The county education service runs drone racing for school clubs, in sports halls and on playing fields. We ask for the design of an ultralight racing quadcopter, flown by its own live video, that all clubs can fly and repair.

1. 3,000 craft a year, complete except for battery and receiver, which the clubs own.
2. Our race class is 105 mm between diagonally opposite motors. With propellers turning, the craft must pass within a 155 mm square. Without its battery it stands at most 55 mm tall.
3. At most 50 g without battery and receiver. The battery weighs 30 g and has two cells, 7.4 V nominal, 8.4 V full, 550 mAh, an XT30 connector and a 10 mm strap.
4. Thrust of 1.2 N a rotor at full throttle, for 150 W in all.
5. A heat lasts three minutes, up to a fifth of it at full throttle in bursts of 5 s.
6. A 1 m fall on a hall floor, battery fitted, may break nothing worse than a propeller.
7. It carries a 14 x 14 mm camera, tapped M2 on both sides, that can be set from 10 to 50 degrees upward and stays there.
8. Settings are loaded by micro-USB with nothing taken off. Plug bodies measure up to 10.6 x 8.5 mm.
9. Coaches change a propeller within a minute, with one simple hand tool at most.
10. A motor, circuit board or camera can be replaced alone. Spares follow common patterns: motors on four M2 screws on a 9 mm circle, boards on M2 at 16 x 16 mm, propellers for a 1.5 mm shaft or two M2 screws 5 mm apart.
11. Video at 5.8 GHz, from 25 to 200 mW. Motors stop when the radio link is lost.
12. Use is in dry air from 0 to 35 °C. Storage may be damp.
13. The maker is a small electronics and precision-parts shop. It can't cut carbon laminate or print rubbery plastics.

---

## What 105 mm and 80 g settle

At the mass limit, craft and battery weigh 80 g, or 0.78 N; the receiver adds about a gram. Four rotors at 1.2 N give 4.8 N, six times its weight. Full throttle takes 150 / 7.4 = 20 A.

A 105 mm diagonal puts neighbouring motors 74.2 mm apart, which caps the propeller. The hardest structural case is the fall: 0.08 x 9.81 x 1 = 0.78 J.

| Choice | Taken | Alternative | Why it loses |
|---|---|---|---|
| Propeller | 65 mm | 76 mm (3 inch) | discs overlap at 74.2 mm centres |
| Frame | one glass-laminate plate, 2.4 mm | printed nylon | equal stiffness needs arms 5.6 mm thick, a quarter heavier |
| Electronics | three stacked boards | one board | one burnt motor channel scraps everything |
| Propeller hold | pushed on the shaft | two screws each | eight small screws a set, at the trackside |
| Hood | three posts | four posts | a front post blocks the USB plug |

The battery hangs under the deck, since camera and aerials need the top. Two slots take its strap.

## Four arms from one plate

Each arm is 2.4 mm thick and tapers: 14 mm wide at the stack screws, 10 mm under its cable tie and 3.4 mm over the last 10 mm to the motor axis. Full thrust bends it to 1.2 x 34.7 / 9.6 = 4.3 MPa at the tie, so flight decides nothing.

The fall does. A plain arm, 3.4 mm wide and 39 mm long, has a stiffness of some 4.4 N/mm. If four such arms share the energy, each sees √(2 x 4.4 x 196) = 42 N, or 500 MPa, about the limit of glass laminate, so one alone would bear only a quarter of the fall. The taper spreads the strain. Its bending, summed along the arm, gives some 10.4 N/mm, so a landing on one arm asks √(2 x 10.4 x 784) = 128 N, or 128 x 34.7 / 9.6 = 463 MPa at the tie. Across the stack screw's hole it is as much, and more at the hole's edge, so the arm isn't yet shown to hold. The stress at that edge must be worked out and the arm widened there if it passes the limit; then drop tests have to confirm the widths.

Braces between the motor pads would break first: 1.5 mm wide and held in the middle, they bear some 6 mm of bending, while the arm's end gives 128 / 10.4 = 12 mm. The taper costs 2.9 g over plain arms, and some area under the propeller.

## A motor that drives the blade directly

Each propeller sits on the shaft of an outer-rotor brushless motor, without gears. Its stator is 11 mm across and 3 mm tall, with nine teeth inside twelve magnets. The winding is meant for 8,500 rpm/V, so one ampere gives 60 / (2π x 8500) = 1.12 mN m.

At full throttle each motor takes 37.5 W, or 5.1 A, and gives 5.7 mN m. It is rated for 4 A (4.5 mN m), with peaks of 6 A (6.7 mN m), so full throttle is for bursts. At 45,000 rpm the shaft delivers 27 W. An ideal 65 mm disc needs 15 W for 1.2 N, so the propeller must reach 55 % of the ideal. That is plausible, but needs a thrust stand.

Two 1.5 x 4 x 2 mm bearings stand 6.3 mm apart between centres. An E-clip under the lower one takes the propeller's pull. Their weak case is a crash: 40 N sideways at the blades puts 95 N on the upper bearing, which is likely to dent one so small.

## Propellers that come off by hand, but not in flight

Three ribs in the hub stand 0.04 mm into the shaft's surface and crush as it is pushed on. I estimate a push of 70 N and a slip torque of 50 mN m when new, against the motor's 6.7. Damp, warmth, spin and creep may cut that to 18, and a bore 0.05 mm too large to 9. The bore is thus the mould's critical size. Nine is only 1.3 times the motor's peak, too little where a propeller could fly off among pupils, so the bore may be at most 0.02 mm too large, which leaves some 14, and each batch is gauged before it is packed.

The push must not pass the bearing balls. The shaft is therefore ground to 1.49 mm where it slides through both bearings, and a pin put through the 4 mm hole in the plate backs it. For removal the coach holds the bell, or the pull passes through clip and lower bearing. The bell also has two M2 holes 5 mm apart for screwed propellers.

## A quiet gyro above a hot board

The speed controller lies lowest, nearest the motor and battery leads. The flight controller, with its gyro, comes next, and the video transmitter on top. Silicone dampers hold the two lower boards off their screws, as the rotors shake at 750 Hz. The lower two lie 3.5 mm apart, face to face, which clears the 2.9 mm harness sockets.

At full throttle the speed controller loses an estimated 7.6 W. It relies on the air of flight, so long full-throttle runs on a bench would destroy it. A shorted transistor could then set it alight, so its processors must read the board's temperature and cut back the power above 100 °C, which may cost thrust on hot days. This limit isn't in the model yet and has to be added before release. A long bench run has to show that the cut comes in time.

## One hood for camera, plug and aerials

The hood's walls stand 14.5 mm apart round the 14 mm camera. Its side screws draw two pads against it. At 10 g the 3 g camera, with its mass some 2 mm off the pivot, asks 0.6 mN m, which about 1 N on each pad holds. Two lugs stop it level, and the roof stops it at 58 degrees.

A notch under the nose, 11.5 mm wide at its roof, passes the USB plug. A collar at the tail holds the antenna, and two stubs lead the receiver's aerials out.

## Materials and processes

| Piece | Material | Process | What it asks of the shape |
|---|---|---|---|
| Frame plate | FR4 | drilled and routed on the board line | inside corners of 1 mm radius; weave along the arms |
| Canopy | PA12 | sintered from powder, dyed | no supports, so inner lugs and bent bores are free |
| Propellers | PA6-GF30 | injection-moulded | blades 0.85 mm or more at their thickest; our polycarbonate doesn't fill them |
| Motor base | aluminium 7075-T6 | turned, then milled | both bearing seats on one axis |
| Bell top | aluminium 7075-T6 | turned, milled, anodised | straight spokes |
| Rotor ring | mild steel S235 | turned from tube, painted | plain 0.5 mm wall, which also closes the magnetic path |
| Shaft | 420 stainless | turned, hardened, ground | two diameters, plunge-ground |
| Stator sheet | electrical steel | stamped | one flat shape, 144,000 a year |
| Damper | silicone | pressed in a mould | mould splits along the axis |
| Boards | FR4 | etched, placed, reflowed | 16 x 16 mm holes |

Bearings, magnets, screws, posts, camera, antenna and connectors are bought.

## Leads, assembly and repair

Three leads from each motor run through a sleeve and a cable tie on the arm to the speed controller's edge. The battery leads pass either side of the rear post. The camera leads are 40 mm long where 30 would reach, for the tilt. The antenna cable has a spare turn, so that it plugs in while the hood lies beside the stack.

Motors are built first, then screwed to the plate from below. The boards follow from the bottom up, then posts and hood, and the propellers last. Three screws free the hood, once the camera is unplugged, and four a motor, once its cable tie is cut and its leads are unsoldered.

## Check against the brief

- **Volume:** not shown; 3,000 a year means 12,000 motors with 108,000 coils to wind, and the shop's hours for them have to be worked out. Cost is not worked out here.
- **Size:** met; 105 mm diagonal, 139 mm square swept, 47 mm tall.
- **Mass:** not shown yet; the design mass is 45.3 g, but the heavy glass plate may take it to an estimated 48.8 g. With plain, braced arms that would be 48 g; leaving out the braces saves 2.1 g, and the taper adds 2.9 g. The 1.2 g left of 50 g is little for an estimate and must also cover larger bearings and any widening of the arms, so a craft that has them must be weighed before release.
- **Battery:** the connector and strap fit. The XT30 is rated for 15 A steady and 30 A peak, so 20 A is for bursts only.
- **Thrust and power:** to be tested.
- **Heat of three minutes:** to be tested. From 80 % of the charge, 36 s at 150 W leaves 44 W on average for the rest.
- **Fall:** missed, by estimate, at the upper bearings. The arms are open too: by the sum above, one alone sees 463 of some 500 MPa, and more at the stack screw's hole, where it may have to be wider. The hood, which lands first upside down, may be another weak spot. The upper bearing must be enlarged, but each millimetre across takes 0.5 mm of the winding's 1.85 mm deep slots, so thrust and motor heat must be tested with it, and drop tests have to settle its size. The model that follows doesn't have the larger bearing, and its release waits for it.
- **Camera:** range met, 0 to 58 degrees; its hold in a crash is to be tested.
- **USB:** to be tested with the largest plug; by the sizes some 0.4 mm is left above it, and the board sits on soft dampers.
- **Propeller change:** to be tested. One pin is the only tool, but 70 N is a hard push.
- **Repair and patterns:** met for motors (four M2 screws on a 9 mm circle), boards (M2 at 16 x 16 mm) and camera, with a soldering iron for motors and boards. Screwed propellers are to be tested, as they rest on the bell's central boss, 0.6 mm above the screw ears.
- **Video power and stop on lost link:** to be tested on the first boards.
- **Climate:** to be tested, above all hub grip after damp storage and transistor heat at 35 °C.

design.py (build123d, millimetres) builds the pieces and their assembly, and ends with product, the parts list, where each made piece names the folder of its shop programs. Its other words: bodies: what moves as one, the first standing still; joins: how the copies of a body hold; joints: a tree, each at 0 in the pose drawn; holds_by: the pair that keeps a setting, or hand, or load; flexible: thin and springy; stops: copies that meet at the end of a range; cables: drawn only; order: each copy with the way it comes from, and how far; show: about six seconds of the product at work; in_place: wound, tied or threaded where it sits; yearly: how many are made in a year; spec: the ratings, loads, sizes and flows of such a product; drives: what moves each axis; tools: tool points with their payload; balances: it walks, flies, swims or balances. Part 1 of 2:

FILE: design.py
"""Ultralight FPV racing quadcopter, 105 mm, two cells. The nose points to -y. The buyer adds battery and receiver, and fits the strap that comes loose."""
import math
from itertools import pairwise

from build123d import *


# Fasteners, all M2
SCREW_D, SCREW_PITCH, SCREW_HOLE = 2, 0.4, 2.1
LOW_HEAD, WAFER_HEAD = (3.4, 1.5, 0.3, 1.5), (3.5, 0.8, 0.5, 1.3)  # diameter, height, crown radius, key
MOTOR_SCREW_L, POST_SCREW_L, STACK_SCREW_L, CAMERA_SCREW_L = 4, 8, 18, 5
NUT_AF, NUT_H, THIN_NUT_H = 4, 1.6, 1  # ISO 4032 and ISO 4035
POST_H = 12
CAMERA_WASHER_D, CAMERA_WASHER_T = 3.8, 1
LEAD_IN = 0.15

# Frame plate
WHEELBASE, PLATE_T = 105, 2.4
ARM_L = WHEELBASE / 2
MOTOR_XY = ARM_L / math.sqrt(2)
ARM_SEAT_W, ARM_BEND_R = 10, 3  # the arm's sides run parallel under its cable tie
ARM = [(0, 14), (12.5, 14), (17.8, ARM_SEAT_W), (21, ARM_SEAT_W), (42, 3.4), (ARM_L, 3.4)]  # distance from the centre, width: one arm alone bears the fall
NECK_W = 2.6
DECK_W, CORNER_R = 21, 1
BOSS_AT, BOSS_D = 18, 5.2  # 25.5 canopy pattern, set on its corner
MOUNT_PCD, MOUNT_TURN = 9, 9  # 4 x M2 on a 9 mm circle, the mount of 11xx motors
PAD_LOBE_R, PAD_VALLEY_R = 2.2, 2.5
CLIP_HOLE = 4
STACK_PITCH = 16  # 16 x 16 M2 stack standard
STRAP_X, STRAP_SLOT = 7.5, (10.5, 2)  # slots for a 10 mm battery strap

# Cable ties, sleeves and leads
TIE_AT, TIE_W, TIE_T, TIE_HEAD = 19.5, 1.8, 0.6, (3.4, 3.4, 3.1)
BUNDLE_W, BUNDLE_H = 1.4, 2.4  # the flat top of the tie, over the leads
SLEEVE_FROM, SLEEVE_L, SLEEVE_W, SLEEVE_H, SLEEVE_WALL, SLEEVE_Z = 6.5, 11.5, 4.4, 2, 0.25, 1.6
MOTOR_LEAD_D, BATTERY_LEAD_D, SIGNAL_LEAD_D, COAX_D = 1.2, 2.1, 0.6, 1.1
PLATE_Z = TIE_HEAD[2] + TIE_T  # it stands on the heads of its ties
DECK_Z = PLATE_Z + PLATE_T

# Motor 1103; heights from the underside of its base
FLANGE_T, BASE_LOBE_R, BASE_VALLEY_R = MOTOR_SCREW_L - PLATE_T, 1.65, 3  # the screws end flush, clear of the coils
PEDESTAL_D, TUBE_D, TUBE_TOP = 6, 5, 8.3
BEARING_D, BEARING_W, SHOULDER_D = 4, 2, 3.3  # 681X-ZZ, 1.5 x 4 x 2
BEARING_SEAT = BEARING_D - 0.01
INNER_RING_D, OUTER_RING_BORE, SHIELD_T, BALL_D, BALLS = 2.3, 3.2, 0.2, 0.8, 7
STATOR_D, STATOR_Z, SHEET_T, SHEETS, TEETH = 11, 4.3, 0.25, 12, 9
YOKE_D, TOOTH_W, SHOE_T, SLOT_GAP, SLOT_R = 6.3, 1, 0.5, 1, 0.15
KEY_NOTCH_D = 0.5  # the sheets are stacked and bonded on a keyed mandrel
COAT_T, COAT_BORE = 0.1, 6.1  # epoxy between steel and wire; bore, seat and rim stay bare
COIL_FROM, COIL_LAYERS, COIL_STEP = 3.3, (0.45, 0.6, 0.7, 0.8), 0.34  # build of the winding along the tooth
BELL_D, RING_BORE, RING_Z, RING_H = 14.2, 13.2, 4, 4.6
MAGNETS, MAGNET_ARC, MAGNET_H, AIR_GAP = 12, 24, 3.2, 0.2
COMB_H, COMB_PLAY = 0.6, 0.3  # teeth under the spigot space the magnets; degrees of play a side
RIM_Z = RING_Z + RING_H
SPIGOT_H, RIM_BORE, RIM_T, SPOKE_H, SPOKE_W, SPOKE_CHAMFER = 1.2, 11.8, 0.5, 1.7, 1.3, 0.9
BELL_HUB_D, BELL_BOSS_D, BELL_BOSS_H, BELL_CORNER_R = 4.2, 2.8, 0.6, 0.6
PROP_SCREWS, EAR_D = 5, 3.3  # 2 x M2 at 5 mm, for T-mount propellers
SHAFT_D, SHAFT_Z, SHAFT_L, SHAFT_LEAD_IN = 1.5, -1.5, 19, 0.3
JOURNAL_D = SHAFT_D - 0.01  # below the bell top, the shaft is a sliding fit in both bearings
JOURNAL_L, TAPER_L = TUBE_TOP - SHAFT_Z, RIM_Z - TUBE_TOP  # the taper leads its full size into the bell top
WASHER_D, WASHER_T = 2.3, 0.3
CLIP_D, CLIP_T, GROOVE_D, GROOVE_W = 2.9, 0.3, 1.2, 0.4  # DIN 6799 size 1.2
END_PLAY, GLUE_GAP, PRESS = 0.1, 0.04, 0.02
CLIP_Z = -WASHER_T - END_PLAY - CLIP_T

# Propeller, 65 mm; heights from the underside of its hub
PROP_Z, HUB_D, HUB_H, HUB_BAND, HUB_DOME_R, HUB_DRAFT = 14.2, 4.6, 6, 2.9, 1.7, 1
PROP_CRUSH = 0.08  # so much the ribs in the hub stand inside the shaft's diameter
PROP_BORE, PROP_BORE_H, VENT_D = SHAFT_D - PROP_CRUSH, SHAFT_Z + SHAFT_L - PROP_Z, 1
FLUTES, FLUTE_D, FLUTE_AT = 3, 1.15, 0.45  # they leave three steep crush ribs to grip the shaft
BLADE_LAND, BLADE_CAMBER = 0.6, 0.035
BLADE = [(1.2, -1.5, 1.5, 1.3, 2, 1.3), (3, -2.4, 2.2, 1.3, 2.3, 1.2), (5, -3.2, 3, 1.3, 2.8, 1.1), (8, -3.8, 3.8, 1.1, 3.3, 1.1),
         (11, -4, 4.2, 1, 3.5, 1.05), (14, -3.8, 4.4, 1, 3.4, 1), (18, -3.5, 4.4, 1, 3, 1), (22, -3, 4.4, 1.1, 2.7, 1),
         (26, -2.6, 4.2, 1.2, 2.4, 1), (29, -2.2, 3.8, 1.3, 2.2, 0.95), (30.8, -2, 2.7, 1.3, 2, 0.95), (31.8, -1.9, 1, 1.3, 1.7, 0.9),
         (32.4, -1.8, -0.8, 1.3, 1.4, 0.85)]

# Stack; heights from the deck
DAMPER_D, DAMPER_H, DAMPER_NECK, DAMPER_R = 4.5, 4.5, 3, 0.6
BOARD_W, BOARD_R, BOARD_T, VTX_T = 20.8, 2.4, 1, 0.8
SPACER_D, SPACER_H = 4, 2
DAMPER_Z = (THIN_NUT_H, THIN_NUT_H + DAMPER_H)
ESC_Z, FC_Z = (z + (DAMPER_H - BOARD_T) / 2 for z in DAMPER_Z)
SPACER_Z = DAMPER_Z[1] + DAMPER_H
VTX_Z = SPACER_Z + SPACER_H
ESC_WINGS, ESC_TAIL, BOARD_CORNER_R = (25.2, 15.2), (13.8, 13.8), 0.6
MOTOR_PAD_X, MOTOR_PAD_Y, MOTOR_PAD_HOLE = 11.3, (1.25, 3.75, 6.25), 0.8
BATTERY_PAD, BATTERY_PAD_HOLE = (5, 12.1), 1.8  # the harness plug passes between the leads
EDGE_PAD_X, EDGE_PAD_Y, EDGE_PAD_HOLE = 9.45, [1.4 * k for k in range(-3, 4)], 0.6
VTX_WAIST, VTX_WAIST_L, VTX_HOLE = 17.4, 11, 2.2  # the leads pass it
SOCKET_DEPTH, SOCKET_H, SOCKET_WALL, PLUG_IN, PLUG_OUT = 4.25, 2.9, 0.5, 3, 2  # JST SH, pitch 1
HARNESS_WAYS, VTX_WAYS, CAMERA_WAYS = 6, 4, 3
HARNESS_MOUTH, VTX_MOUTH = (0, 9.8), (-5.6, 1.6)
COAX_AT, COAX_TURN, COAX_SOCKET, COAX_PLUG_H = (1.5, -5), 80, (2.6, 0.35, 2, 1.25), 2.4  # U.FL

# Canopy; heights from its underside, which lies on the posts
CANOPY_Z = DECK_Z + POST_H
FOOT_R, FOOT_T, FOOT_POCKET = 2.6, 2.2, 3.6
NOSE_FROM, NOSE_LIFT, NOSE_FLOOR = -11.5, 1.6, 1.2  # the floor of the empty screw pocket in the nose
USB_NOTCH, USB_NOTCH_FLARE = (11.5, 2.2), 3  # passes a USB Micro-B plug of the standard's full 10.6 x 8.5, which a stiff nose can't yield to
HOOD_W, HOOD_EDGE_R, SKIRT_EDGE_R = 16.8, 1.3, 0.6
HOOD_IN, PIVOT_PAD = 14.5, (6, 4, 0.2)  # the screws draw two coned pads against the camera, which clears the walls: root, face, height
# the flank, from foot to hood (x, z), and the back line, from nose to neck (y, z)
FLANK = [(22, 4), (17, 4.5), (13.5, 5.2), (10.8, 6.5), (9, 9), (HOOD_W / 2, 13)]
BACK_LINE = [(-22, 4.9), (-19, 5.6), (-16, 7.2), (-14, 10.5), (-13, 15), (-12.3, 20), (-10.6, 24.2), (-7.5, 26.7), (-3.5, 27.4), (0.5, 27),
             (4.5, 25.8), (8.5, 23.8), (12, 21), (13.4, 17), (13.7, 11), (14.2, 6), (15, 3)]
ROOF_LINE = [(-11.6, 4), (-11.6, 11), (-11.4, 16), (-10.8, 20), (-9.4, 23.4), (-6.9, 25.4), (-3.5, 26.1), (0.3, 25.7), (4, 24.6), (7.8, 22.7), (10.9, 20.2),
             (12.1, 16.7), (12.4, 11), (12.4, 4)]
SKIRT_H, REAR_BAR_W = 4, 2.4
BAY_W, BAY_R, BAY_H, BAY_TOP = 21.6, 2.8, 2.6, 6.6  # room for the transmitter
SKIRT_WALL, NOSE_POCKET_H = 1.3, 3.6
WINDOW_W, WINDOW_SILL, WINDOW_TOP_Y, WINDOW_R = 12.4, 7.3, -0.5, 6
STOP_LUG, STOP_LUG_Z = (1.2, 3, 5.3), 21  # the camera rests on them when it looks level
HATCH_W, HATCH_TOP, HATCH_R = 13.4, 19.8, 3
SIDE_WINDOW, SIDE_WINDOW_TOP, SIDE_WINDOW_R = [(9.3, 6), (12.2, 5.2), (BOSS_AT, 1.7)], 8.8, 1.2
FIN_X, FIN_T, FIN_R = 5.7, 2, 1.1
FIN = [(6.3, 24.2), (13.3, 29.4), (15, 27.6), (13, 18), (11.7, 19.9), (8.2, 23.2)]
STUB_TIP, STUB_WAY, STUB_D, STUB_HOLE, STUB_L = (10.6, 6.5, 22.3), (1, 1.1, 1), 3.3, 1.6, 8  # for the receiver's aerials
STUB_KNEE, STUB_MOUTH = 1, (HOOD_IN / 2, 6.8, 20.4)  # so deep, the bore turns to come out behind the camera at any tilt
TAIL_W = 5.2
# the tail runs up to the collar as a gusset on both sides of the rear screw
TAIL = [(15, 0), (24.5, 0), (27.6, 4), (27.6, 7), (25.6, 9.5), (25.6, 11), (22.4, 11), (21.6, 7.5), (15, SKIRT_H)]
COLLAR_AT, COLLAR_D, COLLAR_L, ANTENNA_RISE = (0, 24, 12.6), 7.6, 3.8, 4
COLLAR_BORE, COLLAR_RIBS, RIB_D, RIB_BITE = 5.2, 3, 1.2, 0.1  # ribs grip the antenna's soft sleeve, as a rigid collar can't stretch
ANTENNA_D, ANTENNA_TIP_D, ANTENNA_WIRE_D = 4.8, 3.2, 0.7
ANTENNA_TUBE_D = 3.8
ANTENNA_STEPS = (-2, 9.5, 11.5, 16, 23)  # along its axis, from the collar

# Camera, 14 x 14 nano size; lengths from its pivot
PIVOT, CAMERA_TILT, TILT_RANGE = (0, -2, 18.1), 30, (-30, 28)
CAMERA_W, CAMERA_FRONT, CAMERA_BACK, CAMERA_THREAD = 14, 2, 4.5, 3.2
BARREL_D, LENS_D, LENS_FROM, LENS_TO, GLASS_D = 8, 11, 6, 8.8, 3.4
LOCK_RING_D, LOCK_RING_W, KNURLS, KNURL_DEPTH = 9.6, 1.4, 36, 0.25
CAMERA_SOCKET_UP = 2

# XT30 battery plug, pins 5 apart
XT30_AT, XT30_TURN = (3.2, 53.5, 3.5), (-10, -20, -8)
XT30_SIZE, XT30_CHAMFER, XT30_WALL, XT30_DEPTH = (10.2, 12.6, 5.2), 1.3, 0.5, 7
XT30_RIM, XT30_GRIP_AT, XT30_GRIP_PITCH, XT30_GRIPS = (0.3, 1.2), 3.4, 1.2, 3
XT30_PITCH, XT30_PIN_D, XT30_CUP_D, XT30_CUP_L, XT30_SLEEVE_L = 5, 2, 2.4, 2.5, 9

# Rotors, numbered as the flight controller numbers them: side x, side y, hand (1 turns anticlockwise), angle of the blades, angle of the bell
ROTORS = {1: (-1, 1, -1, 154, 60), 2: (-1, -1, 1, 23, -8), 3: (1, 1, 1, 69, 35), 4: (1, -1, -1, 139, 38)}

ON_FLOOR = (Align.CENTER, Align.CENTER, Align.MIN)
HANGING = (Align.CENTER, Align.CENTER, Align.MAX)


def polar(radius, angle):
    return radius * math.cos(math.radians(angle)), radius * math.sin(math.radians(angle))


def four_lobes(lobe_r, valley_r):
    """The outline round a motor's four screws."""
    half = MOUNT_PCD / 2 / math.sqrt(2)
    valley_at = half + math.sqrt((lobe_r + valley_r) ** 2 - half ** 2)
    with BuildSketch(mode=Mode.PRIVATE) as outline:
        Polygon(*[polar(valley_at if k % 2 else MOUNT_PCD / 2, 45 * k) for k in range(8)], align=None)
        with PolarLocations(MOUNT_PCD / 2, 4):
            Circle(lobe_r)
        with PolarLocations(valley_at, 4, start_angle=45):
            Circle(valley_r, mode=Mode.SUBTRACT)
    return outline.sketch


def motor_place(rotor, z=0):
    sx, sy = ROTORS[rotor][:2]
    return Location((sx * MOTOR_XY, sy * MOTOR_XY, z), (0, 0, sx * sy * MOUNT_TURN))


def arm_place(rotor):
    """On the deck, with x along that rotor's arm."""
    sx, sy = ROTORS[rotor][:2]
    return Location((0, 0, DECK_Z), (0, 0, math.degrees(math.atan2(sy, sx))))


def frame_outline():
    with BuildSketch(mode=Mode.PRIVATE) as arm:
        Polygon(*[(x, -width / 2) for x, width in ARM], *[(x, width / 2) for x, width in ARM[::-1]], align=None)
        fillet(arm.vertices().sort_by(Axis.X)[2:-2], ARM_BEND_R)
    with BuildSketch(mode=Mode.PRIVATE) as outline:
        Rectangle(DECK_W, DECK_W)
        with PolarLocations(0, 4, start_angle=45):
            add(arm.sketch)
        for turn in (0, 90):
            Rectangle(2 * BOSS_AT, NECK_W, rotation=turn)
        with PolarLocations(BOSS_AT, 4):
            Circle(BOSS_D / 2)
        with Locations(*[motor_place(rotor) for rotor in ROTORS]):
            add(four_lobes(PAD_LOBE_R, PAD_VALLEY_R))
        offset(amount=CORNER_R)
        offset(amount=-CORNER_R)
    return outline.sketch


def make_frame_plate():
    with BuildPart() as plate:
        with BuildSketch():
            add(frame_outline())
            with GridLocations(2 * STRAP_X, 0, 2, 1):
                SlotOverall(*STRAP_SLOT, rotation=90, mode=Mode.SUBTRACT)
        extrude(amount=PLATE_T)
        with Locations(*[motor_place(rotor) for rotor in ROTORS]):
            Hole(CLIP_HOLE / 2)
            with PolarLocations(MOUNT_PCD / 2, 4):
                Hole(SCREW_HOLE / 2)
        with PolarLocations(BOSS_AT, 4):
            Hole(SCREW_HOLE / 2)
        with GridLocations(STACK_PITCH, STACK_PITCH, 2, 2):
            Hole(SCREW_HOLE / 2)
    return plate.part


def make_motor_base():
    with BuildPart() as base:
        extrude(four_lobes(BASE_LOBE_R, BASE_VALLEY_R), amount=FLANGE_T)
        Cylinder(PEDESTAL_D / 2, STATOR_Z, align=ON_FLOOR)
        Cylinder((TUBE_D - GLUE_GAP) / 2, TUBE_TOP, align=ON_FLOOR)
        Hole(SHOULDER_D / 2)
        with Locations((0, 0, 0), (0, 0, TUBE_TOP - BEARING_W)):
            Cylinder(BEARING_SEAT / 2, BEARING_W, align=ON_FLOOR, mode=Mode.SUBTRACT)
        rims = base.edges().filter_by(GeomType.CIRCLE)
        mouths = rims.filter_by(lambda e: abs(e.radius - BEARING_SEAT / 2) < 0.01).sort_by(Axis.Z)
        chamfer([mouths[0], mouths[-1], rims.group_by(Axis.Z)[-1].sort_by(SortBy.RADIUS)[-1]], LEAD_IN)
        with PolarLocations(MOUNT_PCD / 2, 4):
            Hole(SCREW_D / 2)
    return base.part


def make_stator_sheet():
    with BuildPart() as sheet:
        with BuildSketch() as outline:
            Circle(STATOR_D / 2)
            Circle(STATOR_D / 2 - SHOE_T, mode=Mode.SUBTRACT)
            with PolarLocations(STATOR_D / 2, TEETH, start_angle=180 / TEETH):
                Rectangle(4 * SHOE_T, SLOT_GAP, mode=Mode.SUBTRACT)
            with PolarLocations((STATOR_D - SHOE_T) / 4, TEETH):
                Rectangle((STATOR_D - SHOE_T) / 2, TOOTH_W)
            Circle(YOKE_D / 2)
            Circle(TUBE_D / 2, mode=Mode.SUBTRACT)
            fillet(outline.face().outer_wire().vertices(), SLOT_R)
            with Locations((TUBE_D / 2, 0)):
                Circle(KEY_NOTCH_D / 2, mode=Mode.SUBTRACT)
        extrude(amount=SHEET_T)
    return sheet.part


def make_stator_coat():
    """Epoxy on the slots and both ends of the stack, whose underside is at z = 0."""
    steel = Face(make_stator_sheet().faces().sort_by(Axis.Z)[0].outer_wire())
    with BuildPart() as coat:
        with BuildSketch(Plane.XY.offset(-COAT_T)):
            add(steel)
            offset(amount=COAT_T)
            Circle(STATOR_D / 2 - COAT_T, mode=Mode.INTERSECT)
            Circle(COAT_BORE / 2, mode=Mode.SUBTRACT)
        extrude(amount=SHEETS * SHEET_T + 2 * COAT_T, dir=(0, 0, 1))
        extrude(steel, amount=SHEETS * SHEET_T, dir=(0, 0, 1), mode=Mode.SUBTRACT)
    return coat.part


def make_coil():
    """Enamelled wire round the coated tooth that points to +x; z = 0 is the middle of the stack."""
    tooth, stack = TOOTH_W + 2 * COAT_T, SHEETS * SHEET_T + 2 * COAT_T
    with BuildPart() as coil:
        for k, build in enumerate(COIL_LAYERS):
            with BuildSketch(Plane.YZ.offset(COIL_FROM + k * COIL_STEP)):
                RectangleRounded(tooth + 2 * build, stack + 2 * build, build + 0.2)
                Rectangle(tooth, stack, mode=Mode.SUBTRACT)
            extrude(amount=COIL_STEP)
    return coil.part


def make_ring(outer, bore, height):
    with BuildPart() as ring:
        Cylinder(outer / 2, height, align=ON_FLOOR)
        Hole(bore / 2)
    return ring.part


def make_bearing_outer_ring():
    """With its two shields."""
    with BuildPart() as ring:
        Cylinder(BEARING_D / 2, BEARING_W, align=ON_FLOOR)
        Hole(INNER_RING_D / 2 + 0.1)
        with Locations((0, 0, BEARING_W / 2)):
            Cylinder(OUTER_RING_BORE / 2, BEARING_W - 2 * SHIELD_T, mode=Mode.SUBTRACT)
            Torus((INNER_RING_D + OUTER_RING_BORE) / 4, BALL_D / 2 + 0.02, mode=Mode.SUBTRACT)
    return ring.part


def make_bearing_inner_ring():
    """With its balls."""
    with BuildPart() as ring:
        Cylinder(INNER_RING_D / 2, BEARING_W, align=ON_FLOOR)
        with Locations((0, 0, BEARING_W / 2)), PolarLocations((INNER_RING_D + OUTER_RING_BORE) / 4, BALLS, start_angle=20):
            Sphere(BALL_D / 2, rotation=(0, 0, 180))
        Hole(SHAFT_D / 2)
    return ring.part


def make_rotor_ring():
    with BuildPart() as ring:
        Cylinder(BELL_D / 2, RING_H, align=ON_FLOOR)
        Hole(RING_BORE / 2)
        top = ring.edges().filter_by(GeomType.CIRCLE).group_by(Axis.Z)[-1]
        chamfer(top, LEAD_IN)
    return ring.part


def make_magnet():
    with BuildPart() as magnet:
        with BuildSketch(Plane.XZ):
            with Locations((STATOR_D / 2 + AIR_GAP, 0)):
                Rectangle((RING_BORE - GLUE_GAP - STATOR_D) / 2 - AIR_GAP, MAGNET_H, align=Align.MIN)
        revolve(axis=Axis.Z, revolution_arc=MAGNET_ARC)
    return magnet.part


def bell_windows(reach):
    """What lies between the four spokes, out to that diameter."""
    with BuildSketch(mode=Mode.PRIVATE) as windows:
        Circle(reach / 2)
        for turn in (0, 90):
            Rectangle(2 * reach, SPOKE_W, rotation=turn, mode=Mode.SUBTRACT)
        Circle(BELL_HUB_D / 2, mode=Mode.SUBTRACT)
        with GridLocations(PROP_SCREWS, 0, 2, 1):
            Circle(EAR_D / 2, mode=Mode.SUBTRACT)
        offset(amount=-BELL_CORNER_R)
        offset(amount=BELL_CORNER_R)
    return windows.sketch


def make_bell_top():
    """z = 0 is the shoulder that lies on the rotor ring."""
    rim, spigot, boss = BELL_D / 2, (RING_BORE + PRESS) / 2, BELL_BOSS_D / 2
    top, seat, bore = SPOKE_H + BELL_BOSS_H, MAGNET_ARC / 2 + COMB_PLAY, (SHAFT_D - PRESS) / 2
    with BuildPart() as bell:
        with BuildSketch(Plane.XZ):
            Polygon((0, 0), (RIM_BORE / 2, 0), (RIM_BORE / 2, -SPIGOT_H - COMB_H), (spigot - LEAD_IN, -SPIGOT_H - COMB_H), (spigot - LEAD_IN, -SPIGOT_H),
                    (spigot, LEAD_IN - SPIGOT_H), (spigot, 0), (rim, 0), (rim, SPOKE_H - SPOKE_CHAMFER), (rim - SPOKE_CHAMFER, SPOKE_H), (boss, SPOKE_H),
                    (boss, top), (0, top), align=None)
        revolve(axis=Axis.Z)
        with BuildSketch(Plane.XY.offset(-SPIGOT_H)), PolarLocations(0, MAGNETS):
            Polygon(*[polar(*corner) for corner in ((YOKE_D / 2, -seat), (BELL_D, -seat), (BELL_D, seat), (YOKE_D / 2, seat))], align=None)
        extrude(amount=-COMB_H, mode=Mode.SUBTRACT)
        extrude(bell_windows(RIM_BORE), amount=SPOKE_H, dir=(0, 0, 1), mode=Mode.SUBTRACT)
        extrude(Pos(0, 0, RIM_T) * bell_windows(BELL_D + 4), amount=SPOKE_H, dir=(0, 0, 1), mode=Mode.SUBTRACT)
        with Locations((0, 0, top)):
            CounterSinkHole(bore, bore + SHAFT_LEAD_IN, counter_sink_angle=90)
        with GridLocations(PROP_SCREWS, 0, 2, 1):
            Hole(SCREW_D / 2)
    return bell.part


def make_shaft():
    with BuildPart() as shaft:
        with BuildSketch(Plane.XZ):
            Polygon((0, 0), (JOURNAL_D / 2, 0), (JOURNAL_D / 2, JOURNAL_L), (SHAFT_D / 2, JOURNAL_L + TAPER_L), (SHAFT_D / 2, SHAFT_L), (0, SHAFT_L), align=None)
        revolve(axis=Axis.Z)
        rims = shaft.edges().filter_by(GeomType.CIRCLE).sort_by(Axis.Z)
        chamfer([rims[0], rims[-1]], SHAFT_LEAD_IN)
        with BuildSketch(Plane.XY.offset(CLIP_Z - SHAFT_Z)):
            Circle(SHAFT_D)
            Circle(GROOVE_D / 2, mode=Mode.SUBTRACT)
        extrude(amount=GROOVE_W, mode=Mode.SUBTRACT)
    return shaft.part


def make_clip():
    with BuildPart() as clip:
        with BuildSketch():
            Circle(CLIP_D / 2)
            Circle(GROOVE_D / 2, mode=Mode.SUBTRACT)
            Polygon((0, -0.52), (0.45, -0.52), (CLIP_D / 2, -0.9), (CLIP_D / 2, 0.9), (0.45, 0.52), (0, 0.52), align=None, mode=Mode.SUBTRACT)
        extrude(amount=CLIP_T)
    return clip.part


def blade_line(row, hand, side):
    """Points from trailing to leading edge on the top (side 1), the camber line (0) or the underside (-1) of a blade."""
    x, y0, y1, z0, z1, thick = row
    points = []
    for t in (0, 0.15, 0.3, 0.5, 0.7, 0.85, 0.95, 1):
        fullness = math.sin(math.pi * t ** 1.2) ** 0.6 if 0 < t < 1 else 0
        z = z0 + (z1 - z0) * t + 4 * BLADE_CAMBER * (y1 - y0) * t * (1 - t)
        points.append((x, hand * (y0 + (y1 - y0) * t), z + side * (BLADE_LAND + (thick - BLADE_LAND) * fullness) / 2))
    return points


def make_propeller(hand):
    """Two blades; hand 1 turns anticlockwise, seen from above."""
    sections = []
    for row in BLADE:
        top, under = blade_line(row, hand, 1), blade_line(row, hand, -1)
        with BuildLine(mode=Mode.PRIVATE) as section:
            Spline(*top)
            Line(top[-1], under[-1])
            Spline(*under[::-1])
            Line(under[0], top[0])
        sections.append(Face(section.wire()))
    with BuildPart(mode=Mode.PRIVATE) as blade:
        loft(sections)
    lean = math.tan(math.radians(HUB_DRAFT)) * (HUB_H - HUB_BAND)
    with BuildPart() as propeller:
        with BuildSketch(Plane.XZ) as hub:
            Polygon((0, 0), (HUB_D / 2, 0), (HUB_D / 2, HUB_BAND), (HUB_D / 2 - lean, HUB_H), (0, HUB_H), align=None)
            fillet(hub.vertices().group_by(Axis.Y)[-1].sort_by(Axis.X)[-1], HUB_DOME_R)
        revolve(axis=Axis.Z)
        with BuildSketch():
            Circle(PROP_BORE / 2)
            with PolarLocations(FLUTE_AT, FLUTES, start_angle=90):
                Circle(FLUTE_D / 2)
        extrude(amount=PROP_BORE_H, mode=Mode.SUBTRACT)
        Cone(PROP_BORE / 2 + SHAFT_LEAD_IN, PROP_BORE / 2 - SHAFT_LEAD_IN, 2 * SHAFT_LEAD_IN, align=ON_FLOOR, mode=Mode.SUBTRACT)
        Hole(VENT_D / 2)
        with PolarLocations(0, 2):
            add(blade.part)
    return propeller.part


def make_propeller_ccw():
    return make_propeller(1)


def make_propeller_cw():
    return make_propeller(-1)


def make_damper():
    half = (DAMPER_H - BOARD_T) / 2
    with BuildPart() as damper:
        with Locations((0, 0, 0), (0, 0, half + BOARD_T)):
            Cylinder(DAMPER_D / 2, half, align=ON_FLOOR)
        fillet(damper.edges().filter_by(GeomType.CIRCLE), DAMPER_R)
        Cylinder(DAMPER_NECK / 2, DAMPER_H, align=ON_FLOOR)
        Hole(SCREW_HOLE / 2)
    return damper.part


def motor_pads():
    return [(sx * MOTOR_PAD_X, sy * y) for sx, sy, *_ in ROTORS.values() for y in MOTOR_PAD_Y]


def esc_outline():
    with BuildSketch(mode=Mode.PRIVATE) as outline:
        RectangleRounded(BOARD_W, BOARD_W, BOARD_R)
        RectangleRounded(*ESC_WINGS, BOARD_CORNER_R)
        with Locations((0, ESC_TAIL[1] / 2)):
            RectangleRounded(*ESC_TAIL, BOARD_CORNER_R)
        offset(amount=BOARD_CORNER_R)
        offset(amount=-BOARD_CORNER_R)
    return outline.sketch


def fc_outline():
    with BuildSketch(mode=Mode.PRIVATE) as outline:
        RectangleRounded(BOARD_W, BOARD_W, BOARD_R)
    return outline.sketch


def vtx_outline():
    with BuildSketch(mode=Mode.PRIVATE) as outline:
        RectangleRounded(BOARD_W, BOARD_W, BOARD_R)
        with GridLocations(VTX_WAIST + BOARD_W / 2, 0, 2, 1):
            RectangleRounded(BOARD_W / 2, VTX_WAIST_L, BOARD_CORNER_R, mode=Mode.SUBTRACT)
    return outline.sketch


def make_speed_controller():
    with BuildPart() as board:
        extrude(esc_outline(), amount=BOARD_T, dir=(0, 0, 1))
        with GridLocations(STACK_PITCH, STACK_PITCH, 2, 2):
            Hole(DAMPER_NECK / 2)
        with Locations(*motor_pads()):
            Hole(MOTOR_PAD_HOLE / 2)
        with Locations(BATTERY_PAD, (-BATTERY_PAD[0], BATTERY_PAD[1])):
            Hole(BATTERY_PAD_HOLE / 2)
    return board.part


def make_flight_controller():
    with BuildPart() as board:
        extrude(fc_outline(), amount=BOARD_T, dir=(0, 0, 1))
        with GridLocations(STACK_PITCH, STACK_PITCH, 2, 2):
            Hole(DAMPER_NECK / 2)
        with Locations(*[(side * EDGE_PAD_X, y) for side in (-1, 1) for y in EDGE_PAD_Y]):
            Hole(EDGE_PAD_HOLE / 2)
    return board.part


def make_video_transmitter():
    with BuildPart() as board:
        extrude(vtx_outline(), amount=VTX_T, dir=(0, 0, 1))
        with GridLocations(STACK_PITCH, STACK_PITCH, 2, 2):
            Hole(VTX_HOLE / 2)
    return board.part


def make_socket(ways):
    """JST SH side-entry socket: the mouth is at y = 0 and faces +y."""
    with BuildPart() as socket:
        Box(ways + 2, SOCKET_DEPTH, SOCKET_H, align=(Align.CENTER, Align.MAX, Align.MIN))
        with Locations((0, 0, SOCKET_H / 2)):
            Box(ways + 1, 2 * PLUG_IN, SOCKET_H - 2 * SOCKET_WALL, mode=Mode.SUBTRACT)
    return socket.part


def make_plug(ways):
    """JST SH plug, as it sits in its socket."""
    with BuildPart() as plug:
        with Locations((0, 0, SOCKET_H / 2)):
            Box(ways + 1 + 2 * PRESS, PLUG_IN, SOCKET_H - 2 * SOCKET_WALL, align=(Align.CENTER, Align.MAX, Align.CENTER))
            Box(ways + 0.6, PLUG_OUT, SOCKET_H - SOCKET_WALL, align=(Align.CENTER, Align.MIN, Align.CENTER))
    return plug.part


def make_coax_socket():
    side, foot, post_d, height = COAX_SOCKET
    with BuildPart() as socket:
        Box(side, side, foot, align=ON_FLOOR)
        Cylinder(post_d / 2, height, align=ON_FLOOR)
    return socket.part


def make_coax_plug():
    """Right-angle U.FL plug; its cable leaves toward +y."""
    side, foot, post_d, height = COAX_SOCKET
    with BuildPart() as plug:
        with Locations((0, 0, foot)):
            Cylinder(side / 2, COAX_PLUG_H - foot, align=ON_FLOOR)
        with Locations((0, 0, COAX_PLUG_H)):
            Box(1.6, 3.5, 1.4, align=(Align.CENTER, Align.MIN, Align.MAX))
        Cylinder(post_d / 2, height, align=ON_FLOOR, mode=Mode.SUBTRACT)
    return plug.part


def skirt_outline(inset=0):
    """The diamond through the four bosses."""
    corner = BOSS_AT + (FOOT_R - inset) * math.sqrt(2)
    with BuildSketch(mode=Mode.PRIVATE) as outline:
        Polygon((corner, 0), (0, corner), (-corner, 0), (0, -corner), align=None)
        fillet(outline.vertices(), FOOT_R - inset)
    return outline.sketch


def collar_place():
    """z runs along the antenna."""
    return Location(COLLAR_AT, (ANTENNA_RISE - 90, 0, 0))


def make_canopy():
    top = 2 * PIVOT[2]
    with BuildPart(mode=Mode.PRIVATE) as room:
        with BuildSketch(Plane.YZ):
            with BuildLine():
                Spline(*ROOF_LINE)
                Polyline(ROOF_LINE[-1], (ROOF_LINE[-1][0], 0), (ROOF_LINE[0][0], 0), ROOF_LINE[0])
            make_face()
        extrude(amount=HOOD_IN / 2, both=True)
        with BuildSketch():
            RectangleRounded(BAY_W, BAY_W, BAY_R)
        extrude(amount=BAY_H)
        with BuildSketch(Plane.XY.offset(BAY_H)):
            RectangleRounded(BAY_W, BAY_W, BAY_R)
        with BuildSketch(Plane.XY.offset(BAY_TOP)):
            RectangleRounded(HOOD_IN - 1, BAY_W, BAY_R)
        loft()
        with BuildSketch():
            add(skirt_outline(SKIRT_WALL))
            with Locations((0, -BOSS_AT)):
                Rectangle(HOOD_IN, BOSS_AT, mode=Mode.INTERSECT)
        extrude(amount=NOSE_POCKET_H)
    with BuildPart(mode=Mode.PRIVATE) as rib:
        Cylinder(RIB_D / 2, COLLAR_L - 2 * LEAD_IN)
        chamfer(rib.edges().filter_by(GeomType.CIRCLE), RIB_BITE + 0.1)
    with BuildPart() as canopy:
        # the body: what its side view, front view and plan have in common
        with BuildSketch(Plane.YZ):
            with BuildLine():
                Spline(*BACK_LINE)
                Polyline(BACK_LINE[-1], (BACK_LINE[-1][0], -1), (BACK_LINE[0][0], -1), BACK_LINE[0])
            make_face()
        extrude(amount=2 * BOSS_AT, both=True)
        with BuildSketch(Plane.XZ):
            with BuildLine():
                for side in (-1, 1):
                    Spline(*[(side * x, z) for x, z in FLANK], tangents=((-side, 0.1), (0, 1)))
                    Polyline((side * HOOD_W / 2, FLANK[-1][1]), (side * HOOD_W / 2, top), (0, top))
                    Polyline((side * FLANK[0][0], FLANK[0][1]), (side * FLANK[0][0], -1), (0, -1))
            make_face()
        extrude(amount=2 * BOSS_AT, both=True, mode=Mode.INTERSECT)
        curved = canopy.edges().filter_by(GeomType.LINE, reverse=True)
        fillet(curved.filter_by(lambda e: e.bounding_box().max.Z > FLANK[-2][1] and abs(e.center().X) > HOOD_IN / 2), HOOD_EDGE_R)
        extrude(skirt_outline(), amount=top, dir=(0, 0, 1), mode=Mode.INTERSECT)
        skirt = canopy.faces().filter_by(lambda f: f.bounding_box().min.Z < 0.01 and abs(f.normal_at().Z) < 0.01)
        fillet(skirt.edges().filter_by(GeomType.LINE, reverse=True).filter_by(lambda e: e.bounding_box().min.Z > FOOT_T), SKIRT_EDGE_R)
        with BuildSketch():
            add(skirt_outline())
            with Locations((0, BOSS_AT)):
                Rectangle(BAY_W, BOSS_AT / 2, mode=Mode.INTERSECT)
        extrude(amount=SKIRT_H)
        with BuildSketch(Plane.YZ):
            Polygon((BACK_LINE[0][0], 0), (NOSE_FROM, 0), (BACK_LINE[0][0], NOSE_LIFT), align=None)
        extrude(amount=BOSS_AT, both=True, mode=Mode.SUBTRACT)
        # fins and aerial stubs
        for side in (-1, 1):
            with BuildSketch(Plane.YZ.offset(side * FIN_X)) as fin:
                Polygon(*FIN[::-1], align=None)
                fillet(fin.vertices().sort_by(Axis.Y)[-2:], FIN_R)
            extrude(amount=FIN_T / 2, both=True)
            tip, along, mouth = (Vector(side * x, y, z) for x, y, z in (STUB_TIP, STUB_WAY, STUB_MOUTH))
            knee = tip - along.normalized() * STUB_KNEE
            with BuildPart(mode=Mode.PRIVATE) as stub:
                with Locations(Plane(knee, z_dir=knee - mouth)):
                    Cylinder(STUB_D / 2 - 0.1, STUB_L, align=HANGING)
                with Locations(Plane(tip, z_dir=along)):
                    Cylinder(STUB_D / 2, STUB_L, align=HANGING)
                split(bisect_by=Plane(tip, z_dir=along), keep=Keep.BOTTOM)
            add(stub.part)
            with Locations(Plane(knee, z_dir=along)):
                Cylinder(STUB_HOLE / 2, 2 * STUB_KNEE, align=ON_FLOOR, mode=Mode.SUBTRACT)
                Sphere(STUB_HOLE / 2 + 0.05, mode=Mode.SUBTRACT)
            with Locations(Plane(knee, z_dir=knee - mouth)):
                Cylinder(STUB_HOLE / 2 - 0.05, STUB_L / 2, align=HANGING, mode=Mode.SUBTRACT)
        add(room.part, mode=Mode.SUBTRACT)
        with Locations((0, PIVOT[1] - CAMERA_FRONT, STOP_LUG_Z)), GridLocations(WINDOW_W + STOP_LUG[0] + 0.2, 0, 2, 1):
            Box(*STOP_LUG, align=(Align.CENTER, Align.MAX, Align.MIN))
        with Locations(*[Location((side * HOOD_IN / 2, *PIVOT[1:]), (0, -side * 90, 0)) for side in (-1, 1)]):
            Cone(PIVOT_PAD[0] / 2, PIVOT_PAD[1] / 2, PIVOT_PAD[2], align=ON_FLOOR)
        # the nose: a boss under its screw pocket, and the way for the USB plug
        with Locations((0, -BOSS_AT, USB_NOTCH[1])):
            Cylinder(FOOT_R - 0.1, NOSE_POCKET_H - USB_NOTCH[1], align=ON_FLOOR)
        with BuildSketch(Plane.XZ.offset(BAY_W / 2 - 1)):
            half, flared = USB_NOTCH[0] / 2, USB_NOTCH[0] / 2 + USB_NOTCH_FLARE
            Polygon((-flared, 0), (flared, 0), (half, USB_NOTCH[1]), (-half, USB_NOTCH[1]), align=None)
        extrude(amount=BOSS_AT, mode=Mode.SUBTRACT)
        # camera window, open back and side windows
        with BuildSketch(Plane.XZ.offset(WINDOW_W / 2 - WINDOW_TOP_Y)):
            with Locations((0, WINDOW_SILL)):
                RectangleRounded(WINDOW_W, top, WINDOW_R, align=(Align.CENTER, Align.MIN))
        extrude(amount=BOSS_AT, mode=Mode.SUBTRACT)
        with Locations((0, WINDOW_TOP_Y - WINDOW_W / 2, PIVOT[2])):
            Cylinder(WINDOW_W / 2, top, align=ON_FLOOR, mode=Mode.SUBTRACT)
        with BuildSketch(Plane.XZ.offset(-BAY_W / 2 + 1)) as hatch:
            with Locations((0, SKIRT_H)):
                Rectangle(HATCH_W, HATCH_TOP - SKIRT_H, align=(Align.CENTER, Align.MIN))
            fillet(hatch.vertices().group_by(Axis.Y)[-1], HATCH_R)
        extrude(amount=-BOSS_AT, mode=Mode.SUBTRACT)
        with BuildSketch():
            add(skirt_outline(REAR_BAR_W))
            with Locations((0, BOSS_AT - FOOT_R)):
                Rectangle(HATCH_W, BOSS_AT / 2, align=(Align.CENTER, Align.MAX), mode=Mode.INTERSECT)
        extrude(amount=SKIRT_H, mode=Mode.SUBTRACT)
        with BuildSketch(Plane.YZ):
            RectangleRounded(2 * SIDE_WINDOW[1][1], SIDE_WINDOW_TOP, SIDE_WINDOW_R, align=(Align.CENTER, Align.MIN))
        extrude(amount=BAY_W / 2 - 1, both=True, mode=Mode.SUBTRACT)
        with BuildSketch(Plane.XY.offset(FOOT_T)):
            Polygon(*[(x, -y) for x, y in SIDE_WINDOW], *SIDE_WINDOW[::-1], align=None)
            mirror(about=Plane.YZ)
        extrude(amount=FLANK[-1][1], mode=Mode.SUBTRACT)
        with BuildSketch():
            Polygon(*[(x, -y) for x, y in SIDE_WINDOW], *SIDE_WINDOW[::-1], align=None)
            mirror(about=Plane.YZ)
            Rectangle(2 * (BOSS_AT - FOOT_R), BAY_W, mode=Mode.INTERSECT)
        extrude(amount=FOOT_T, mode=Mode.SUBTRACT)
        # tail and antenna collar
        with BuildSketch(Plane.YZ) as tail:
            Polygon(*TAIL, align=None)
            fillet(tail.vertices().sort_by(Axis.X)[-2:], FOOT_R + 1)
        extrude(amount=TAIL_W / 2, both=True)
        with Locations(collar_place()):
            Cylinder(COLLAR_D / 2, COLLAR_L)
            Cylinder(COLLAR_BORE / 2, 2 * COLLAR_L, mode=Mode.SUBTRACT)
            with PolarLocations((ANTENNA_D + RIB_D) / 2 - RIB_BITE, COLLAR_RIBS, start_angle=90):
                add(rib.part)
        # screw holes
        with Locations(*[(x, y, FOOT_T) for x, y in POSTS], (0, -BOSS_AT, USB_NOTCH[1] + NOSE_FLOOR)):
            Cylinder(FOOT_POCKET / 2, BAY_TOP, align=ON_FLOOR, mode=Mode.SUBTRACT)
            Cylinder(SCREW_HOLE / 2 + 0.05, FOOT_T, align=HANGING, mode=Mode.SUBTRACT)
        with Locations(Location(PIVOT, (0, 90, 0))):
            Cylinder(SCREW_HOLE / 2 + 0.05, HOOD_W, mode=Mode.SUBTRACT)
    return canopy.part


def make_camera():
    """It looks along -y; the origin is on its pivot."""
    with BuildPart() as camera:
        with BuildSketch(Plane.XZ.offset(-CAMERA_BACK)):
            RectangleRounded(CAMERA_W, CAMERA_W, 0.6)
        extrude(amount=CAMERA_BACK + CAMERA_FRONT)
        with Locations(Plane.XZ):
            Cylinder(BARREL_D / 2 + 0.5, CAMERA_FRONT + 1.5, align=ON_FLOOR)
        with Locations(Location((CAMERA_W / 2, 0, 0), (0, 90, 0)), Location((-CAMERA_W / 2, 0, 0), (0, -90, 0))):
            Cylinder(SCREW_D / 2, CAMERA_THREAD, align=HANGING, mode=Mode.SUBTRACT)
    return camera.part


def make_lens():
    """M8 lens, 2.1 mm, along z from the camera's pivot."""
    rim = LENS_D / 2
    with BuildPart() as lens:
        with BuildSketch(Plane.XZ):
            Polygon((0, CAMERA_FRONT + 1.5), (BARREL_D / 2, CAMERA_FRONT + 1.5), (BARREL_D / 2, LENS_FROM - 0.6), (rim - 0.6, LENS_FROM - 0.6), (rim, LENS_FROM),
                    (rim, LENS_TO - 0.3), (rim - 0.3, LENS_TO), (rim - 0.7, LENS_TO), (rim - 0.8, LENS_TO - 0.4), (GLASS_D / 2, LENS_TO - 0.2),
                    (GLASS_D / 2, LENS_TO - 1), (0, LENS_TO - 1), align=None)
        revolve(axis=Axis.Z)
        with BuildSketch(Plane.XY.offset(CAMERA_FRONT + 1.5)):
            Polygon(*[polar(LOCK_RING_D / 2 - KNURL_DEPTH * (k % 2), 180 * k / KNURLS) for k in range(2 * KNURLS)], align=None)
        extrude(amount=LOCK_RING_W)
    return lens.part


def make_glass():
    with BuildPart() as glass:
        with BuildSketch(Plane.XZ):
            with BuildLine():
                Polyline((0, 1), (0, 0), (GLASS_D / 2, 0), (GLASS_D / 2, 0.5))
                TangentArc((0, 1), (GLASS_D / 2, 0.5), tangent=(1, 0))
            make_face()
        revolve(axis=Axis.Z)
    return glass.part


def make_antenna():
    """The copper tube of a sleeve dipole and the end of its cable, along z from the collar."""
    start, shoulder, _, end, _ = ANTENNA_STEPS
    with BuildPart() as antenna:
        with Locations((0, 0, start)):
            Cylinder(ANTENNA_TUBE_D / 2, shoulder - start, align=ON_FLOOR)
            Cylinder(ANTENNA_TIP_D / 2 - 0.5, end - 1 - start, align=ON_FLOOR)
    return antenna.part


def make_antenna_sleeve():
    start, shoulder, neck, end, _ = ANTENNA_STEPS
    with BuildPart() as sleeve:
        with BuildSketch(Plane.XZ) as outline:
            Polygon((0, start), (ANTENNA_D / 2, start), (ANTENNA_D / 2, shoulder), (ANTENNA_TIP_D / 2, neck), (ANTENNA_TIP_D / 2, end), (0, end), align=None)
            fillet(outline.vertices().filter_by_position(Axis.Y, shoulder, neck), 2)
        revolve(axis=Axis.Z)
        chamfer(sleeve.edges().filter_by(GeomType.CIRCLE).sort_by(Axis.Z)[0], RIB_BITE + 0.1)
        Hole(ANTENNA_TIP_D / 2 - 0.5)
        with Locations((0, 0, start)):
            Cylinder(ANTENNA_TUBE_D / 2, shoulder - start, align=ON_FLOOR, mode=Mode.SUBTRACT)
    return sleeve.part


def make_antenna_wire():
    end, tip = ANTENNA_STEPS[3:]
    with BuildPart() as wire:
        with Locations((0, 0, end - 1)):
            Cylinder(ANTENNA_WIRE_D / 2, tip - end + 1, align=ON_FLOOR)
    return wire.part


def xt30_section(inset):
    with BuildSketch(mode=Mode.PRIVATE) as section:
        Rectangle(XT30_SIZE[0] - 2 * inset, XT30_SIZE[2] - 2 * inset)
        chamfer(section.vertices().group_by(Axis.X)[0], XT30_CHAMFER - 0.6 * inset)
        fillet(section.vertices(), 0.7 - inset)
    return section.sketch

def make_battery_plug():
    """XT30 housing; the leads enter at y = 0 and the mouth faces +y."""
    length = XT30_SIZE[1]
    with BuildPart() as plug:
        extrude(Plane.XZ * xt30_section(0), amount=length, dir=(0, 1, 0))
        extrude(Plane.XZ.offset(-length) * xt30_section(XT30_WALL), amount=XT30_DEPTH, dir=(0, -1, 0), mode=Mode.SUBTRACT)
        with Locations((0, XT30_GRIP_AT, 0)), GridLocations(XT30_SIZE[0], XT30_GRIP_PITCH, 2, XT30_GRIPS):
            Box(XT30_WALL, XT30_GRIP_PITCH / 2, XT30_SIZE[2], mode=Mode.SUBTRACT)
        extrude(Plane.XZ * xt30_section(-XT30_RIM[0]), amount=XT30_RIM[1], dir=(0, 1, 0))
        with Locations(Plane.XZ), GridLocations(XT30_PITCH, 0, 2, 1):
            Cylinder(XT30_PIN_D / 2, length, align=HANGING, mode=Mode.SUBTRACT)
    return plug.part


def make_battery_pin():
    """Slit gold pin along z, with its solder cup under z = 0."""
    length = XT30_SIZE[1] - 1
    with BuildPart() as pin:
        Cylinder(XT30_PIN_D / 2, length, align=ON_FLOOR)
        fillet(pin.edges().sort_by(Axis.Z)[-1], 0.7)
        with Locations((0, 0, length)):
            for turn in (0, 90):
                Box(XT30_PIN_D, 0.25, 4, rotation=(0, 0, turn), align=HANGING, mode=Mode.SUBTRACT)
        Cylinder(XT30_CUP_D / 2, XT30_CUP_L, align=HANGING)
    return pin.part


def make_sleeve():
    """Shrink tube over three leads side by side, along x."""
    with BuildPart() as sleeve:
        with BuildSketch(Plane.YZ):
            SlotOverall(SLEEVE_W, SLEEVE_H)
            SlotOverall(SLEEVE_W - 2 * SLEEVE_WALL, SLEEVE_H - 2 * SLEEVE_WALL, mode=Mode.SUBTRACT)
        extrude(amount=SLEEVE_L)
    return sleeve.part


def make_cable_tie():
    """Drawn tight round an arm, which runs along x under z = 0, and its three leads."""
    half, top = ARM_SEAT_W / 2, BUNDLE_W / 2
    with BuildSketch(mode=Mode.PRIVATE) as loop:
        Polygon((-half, -PLATE_T), (half, -PLATE_T), (half, 0), (top, BUNDLE_H), (-top, BUNDLE_H), (-half, 0), align=None)
    with BuildPart() as tie:
        with Locations((0, 0, -PLATE_T - TIE_T)):
            Box(*TIE_HEAD, align=HANGING)
        fillet(tie.edges(), 0.5)
        with BuildSketch(Plane.YZ):
            add(loop.sketch)
            offset(amount=TIE_T)
            add(loop.sketch, mode=Mode.SUBTRACT)
        extrude(amount=TIE_W / 2, both=True)
    return tie.part


def make_screw(length, head=LOW_HEAD):
    head_d, head_h, crown, key = head
    with BuildPart() as screw:
        Cylinder(head_d / 2, head_h, align=ON_FLOOR)
        fillet(screw.edges().sort_by(Axis.Z)[-1], crown)
        Cylinder(SCREW_D / 2, length, align=HANGING)
        chamfer(screw.edges().sort_by(Axis.Z)[0], 0.2)
        with BuildSketch(Plane.XY.offset(head_h)):
            RegularPolygon(key / 2, 6, major_radius=False)
        extrude(amount=-0.6 * head_h, mode=Mode.SUBTRACT)
    return screw.part


def make_hexagon(height):
    """A nut or a post, tapped right through."""
    with BuildPart() as hexagon:
        with BuildSketch():
            RegularPolygon(NUT_AF / 2, 6, major_radius=False)
            Circle(SCREW_D / 2, mode=Mode.SUBTRACT)
        extrude(amount=height)
    return hexagon.part


# Places
POSTS = [(-BOSS_AT, 0), (BOSS_AT, 0), (0, BOSS_AT)]
STACK = [(sx * STACK_PITCH / 2, sy * STACK_PITCH / 2) for sx, sy, *_ in ROTORS.values()]
FROM_BELOW = Location((0, 0, PLATE_Z), (180, 0, 0))
BASES = [motor_place(rotor, DECK_Z) for rotor in ROTORS]
STATORS = [arm_place(rotor) * Location((ARM_L, 0, STATOR_Z), (0, 0, 180)) for rotor in ROTORS]
BELLS = [Location((sx * MOTOR_XY, sy * MOTOR_XY, DECK_Z), (0, 0, turn)) for sx, sy, _, _, turn in ROTORS.values()]
PROPS = {rotor: Location((sx * MOTOR_XY, sy * MOTOR_XY, DECK_Z + PROP_Z), (0, 0, turn)) for rotor, (sx, sy, _, turn, _) in ROTORS.items()}
CANOPY = Pos(0, 0, CANOPY_Z)
CAMERA = CANOPY * Location(PIVOT, (-CAMERA_TILT, 0, 0))
CAMERA_SIDES = [CAMERA * Location((side * HOOD_W / 2, 0, 0), (0, side * 90, 0)) for side in (-1, 1)]
ANTENNA = CANOPY * collar_place()
HARNESS_SOCKETS = [Pos(*HARNESS_MOUTH, DECK_Z + z + BOARD_T) for z in (ESC_Z, FC_Z)]
VTX_SOCKET = Location((*VTX_MOUTH, DECK_Z + VTX_Z + VTX_T), (0, 0, 90))
CAMERA_SOCKET = CAMERA * Pos(0, CAMERA_BACK + SOCKET_DEPTH, CAMERA_SOCKET_UP - SOCKET_H / 2)
COAX = Pos(*COAX_AT, DECK_Z + VTX_Z + VTX_T)
COAX_PLUG = COAX * Rot(0, 0, COAX_TURN)
XT30 = Location((*XT30_AT[:2], DECK_Z + XT30_AT[2])) * Rot(0, 0, XT30_TURN[2]) * Rot(*XT30_TURN[:2], 0)
XT30_PINS = [XT30 * Location((side * XT30_PITCH / 2, 0, 0), (-90, 0, 0)) for side in (1, -1)]

if __name__ == "__main__":
    base, sheet, coil, magnet, bell_top, rotor_ring = make_motor_base(), make_stator_sheet(), make_coil(), make_magnet(), make_bell_top(), make_rotor_ring()
    coat, shaft, clip, washer = make_stator_coat(), make_shaft(), make_clip(), make_ring(WASHER_D, SHAFT_D + 0.05, WASHER_T)
    outer_ring, inner_ring = make_bearing_outer_ring(), make_bearing_inner_ring()
    ccw, cw, damper, tie, sleeve = make_propeller_ccw(), make_propeller_cw(), make_damper(), make_cable_tie(), make_sleeve()
    motor_screw, post_screw, stack_screw = make_screw(MOTOR_SCREW_L), make_screw(POST_SCREW_L), make_screw(STACK_SCREW_L)
    camera_screw, camera_washer = make_screw(CAMERA_SCREW_L, WAFER_HEAD), make_ring(CAMERA_WASHER_D, SCREW_HOLE, CAMERA_WASHER_T)
    post, nut, thin_nut, spacer = make_hexagon(POST_H), make_hexagon(NUT_H), make_hexagon(THIN_NUT_H), make_ring(SPACER_D, VTX_HOLE, SPACER_H)
    socket, plug = make_socket(HARNESS_WAYS), make_plug(HARNESS_WAYS)
    pin, pin_sleeve = make_battery_pin(), make_ring(XT30_CUP_D + 2 * SLEEVE_WALL, XT30_CUP_D, XT30_SLEEVE_L)
    seats = (0, TUBE_TOP - BEARING_W)
    assembly = Compound(children=[
        Pos(0, 0, PLATE_Z) * make_frame_plate(),  # Frame plate-1
        *[place * base for place in BASES],  # Motor base
        *[place * Pos(0, 0, k * SHEET_T) * sheet for place in STATORS for k in range(SHEETS)],  # Stator sheet
        *[place * coat for place in STATORS],  # Stator coat
        *[place * Location((0, 0, SHEETS * SHEET_T / 2), (0, 0, 360 * k / TEETH)) * coil for place in STATORS for k in range(TEETH)],  # Coil
        *[place * Pos(0, 0, z) * outer_ring for place in BASES for z in seats],  # Bearing outer ring
        *[place * Pos(0, 0, z) * inner_ring for place in BELLS for z in seats],  # Bearing inner ring
        *[place * Pos(0, 0, RIM_Z) * bell_top for place in BELLS],  # Bell top
        *[place * Pos(0, 0, RING_Z) * rotor_ring for place in BELLS],  # Rotor ring
        *[place * Location((0, 0, RIM_Z - SPIGOT_H - MAGNET_H), (0, 0, 360 * k / MAGNETS - MAGNET_ARC / 2)) * magnet for place in BELLS for k in range(MAGNETS)],  # Magnet
        *[place * Pos(0, 0, SHAFT_Z) * shaft for place in BELLS],  # Shaft
        *[place * Pos(0, 0, z) * washer for place in BELLS for z in (-WASHER_T, TUBE_TOP)],  # Shaft washer
        *[place * Pos(0, 0, CLIP_Z) * clip for place in BELLS],  # Shaft clip
        *[PROPS[rotor] * cw for rotor in (1, 4)],  # Propeller CW
        *[PROPS[rotor] * ccw for rotor in (2, 3)],  # Propeller CCW
        *[motor_place(rotor) * Pos(*polar(MOUNT_PCD / 2, 90 * k)) * FROM_BELOW * motor_screw for rotor in ROTORS for k in range(4)],  # Motor screw
        *[arm_place(rotor) * Pos(ARM_L - SLEEVE_FROM - SLEEVE_L, 0, SLEEVE_Z) * sleeve for rotor in ROTORS],  # Lead sleeve
        *[arm_place(rotor) * Pos(TIE_AT, 0) * tie for rotor in ROTORS],  # Cable tie
        *[Pos(x, y) * FROM_BELOW * stack_screw for x, y in STACK],  # Stack screw
        *[Pos(x, y, DECK_Z) * thin_nut for x, y in STACK],  # Deck nut
        *[Pos(x, y, DECK_Z + z) * damper for z in DAMPER_Z for x, y in STACK],  # Damper
        Pos(0, 0, DECK_Z + ESC_Z) * make_speed_controller(),  # Speed controller board-1
        Pos(0, 0, DECK_Z + FC_Z) * make_flight_controller(),  # Flight controller board-1
        *[Pos(x, y, DECK_Z + SPACER_Z) * spacer for x, y in STACK],  # Stack spacer
        Pos(0, 0, DECK_Z + VTX_Z) * make_video_transmitter(),  # Video transmitter board-1
        *[Pos(x, y, DECK_Z + VTX_Z + VTX_T) * nut for x, y in STACK],  # Stack nut
        *[place * socket for place in HARNESS_SOCKETS],  # Harness socket
        *[place * plug for place in HARNESS_SOCKETS],  # Harness plug
        VTX_SOCKET * make_socket(VTX_WAYS),  # Transmitter socket-1
        VTX_SOCKET * make_plug(VTX_WAYS),  # Transmitter plug-1
        COAX * make_coax_socket(),  # Coax socket-1
        COAX_PLUG * make_coax_plug(),  # Coax plug-1
        *[Pos(x, y, DECK_Z) * post for x, y in POSTS],  # Post
        *[Pos(x, y) * FROM_BELOW * post_screw for x, y in POSTS],  # Post screw
        CANOPY * make_canopy(),  # Canopy-1
        *[Pos(x, y, CANOPY_Z + FOOT_T) * post_screw for x, y in POSTS],  # Canopy screw
        CAMERA * make_camera(),  # Camera-1
        CAMERA * Rot(90, 0, 0) * make_lens(),  # Camera lens-1
        CAMERA * Rot(90, 0, 0) * Pos(0, 0, LENS_TO - 1) * make_glass(),  # Camera glass-1
        CAMERA_SOCKET * make_socket(CAMERA_WAYS),  # Camera socket-1
        CAMERA_SOCKET * make_plug(CAMERA_WAYS),  # Camera plug-1
        *[place * camera_washer for place in CAMERA_SIDES],  # Camera washer
        *[place * Pos(0, 0, CAMERA_WASHER_T) * camera_screw for place in CAMERA_SIDES],  # Camera screw
        ANTENNA * make_antenna(),  # Antenna-1
        ANTENNA * make_antenna_sleeve(),  # Antenna sleeve-1
        ANTENNA * make_antenna_wire(),  # Antenna wire-1
        XT30 * make_battery_plug(),  # Battery plug-1
        *[place * pin for place in XT30_PINS],  # Battery pin
        *[place * Pos(0, 0, -XT30_SLEEVE_L) * pin_sleeve for place in XT30_PINS],  # Pin sleeve
    ])


def world(place, point):
    return [round(v, 2) for v in (place * Pos(*point)).position]


def way(place, direction):
    return [round(b - a, 3) for a, b in zip((place * Pos(0, 0, 0)).position, (place * Pos(*direction)).position)]


def through(place, point, direction, body="frame"):
    return [body, world(place, point), way(place, direction)]


def of_rotor(name, each, rotor):
    return [f"{name}-{(rotor - 1) * each + k + 1}" for k in range(each)]


def copies(name, count, first=1):
    return [f"{name}-{k}" for k in range(first, first + count)]


def step(names, direction, travel):
    return {"put": [names] if isinstance(names, str) else names, "from": direction, "travel": travel}


def male(length):
    return [{"male": True, "d": SCREW_D, "pitch": SCREW_PITCH, "from": [0, 0, 0], "to": [0, 0, -length]}]


def female(start, end):
    return {"male": False, "d": SCREW_D, "pitch": SCREW_PITCH, "from": list(start), "to": list(end)}


def screw(length, head="low-head", finish="blackened steel", locked=False):
    return {"bought": f"{head} socket screw M2 x {length}{', with locking patch' if locked else ''}", "material": "steel", "finish": finish,
            "grams": round(0.09 + 0.02 * length, 2), "threads": male(length)}


def motor_leads(rotor):
    """From the coils through sleeve and tie to three pads on the speed controller's edge."""
    sx, sy = ROTORS[rotor][:2]
    arm, out, leads = arm_place(rotor), sx * sy, []  # out: the side of the arm that is nearer to the y axis
    for across, in_tie, pad_y in zip((-1, 0, 1), ((-0.65, 0.65), (0, 1.75), (0.65, 0.65)), MOTOR_PAD_Y):
        coil_x, coil_y = polar(COIL_FROM + 2 * COIL_STEP, across * out * 360 / TEETH)
        side = across * out * (MOTOR_LEAD_D + 0.05)
        leads.append({"d": MOTOR_LEAD_D, "finish": "#f26a2e rubber", "through": [
            through(arm, (ARM_L - coil_x, coil_y, STATOR_Z - 1.4), (-1, -0.45 * across * out, -0.35)),
            through(arm, (ARM_L - SLEEVE_FROM - 0.5, side, SLEEVE_Z), (-1, 0, 0)),
            through(arm, (ARM_L - SLEEVE_FROM - SLEEVE_L, side, SLEEVE_Z), (-1, 0, 0)),
            through(arm, (TIE_AT + TIE_W / 2, out * in_tie[0], in_tie[1]), (-1, 0, 0)),
            *([through(ON_DECK, (sx * 13.9, sy * (pad_y + 3.6), 3.2), (-0.25 * sx, -sy, 0.35))] if across < 1 else []),
            through(ON_DECK, (sx * (MOTOR_PAD_X + 0.3), sy * pad_y, ESC_Z + BOARD_T + MOTOR_LEAD_D / 2), (-0.9 * sx, -0.5 * sy, 0) if across < 1 else (-0.2 * sx, -sy, 0.2))]})
    return leads
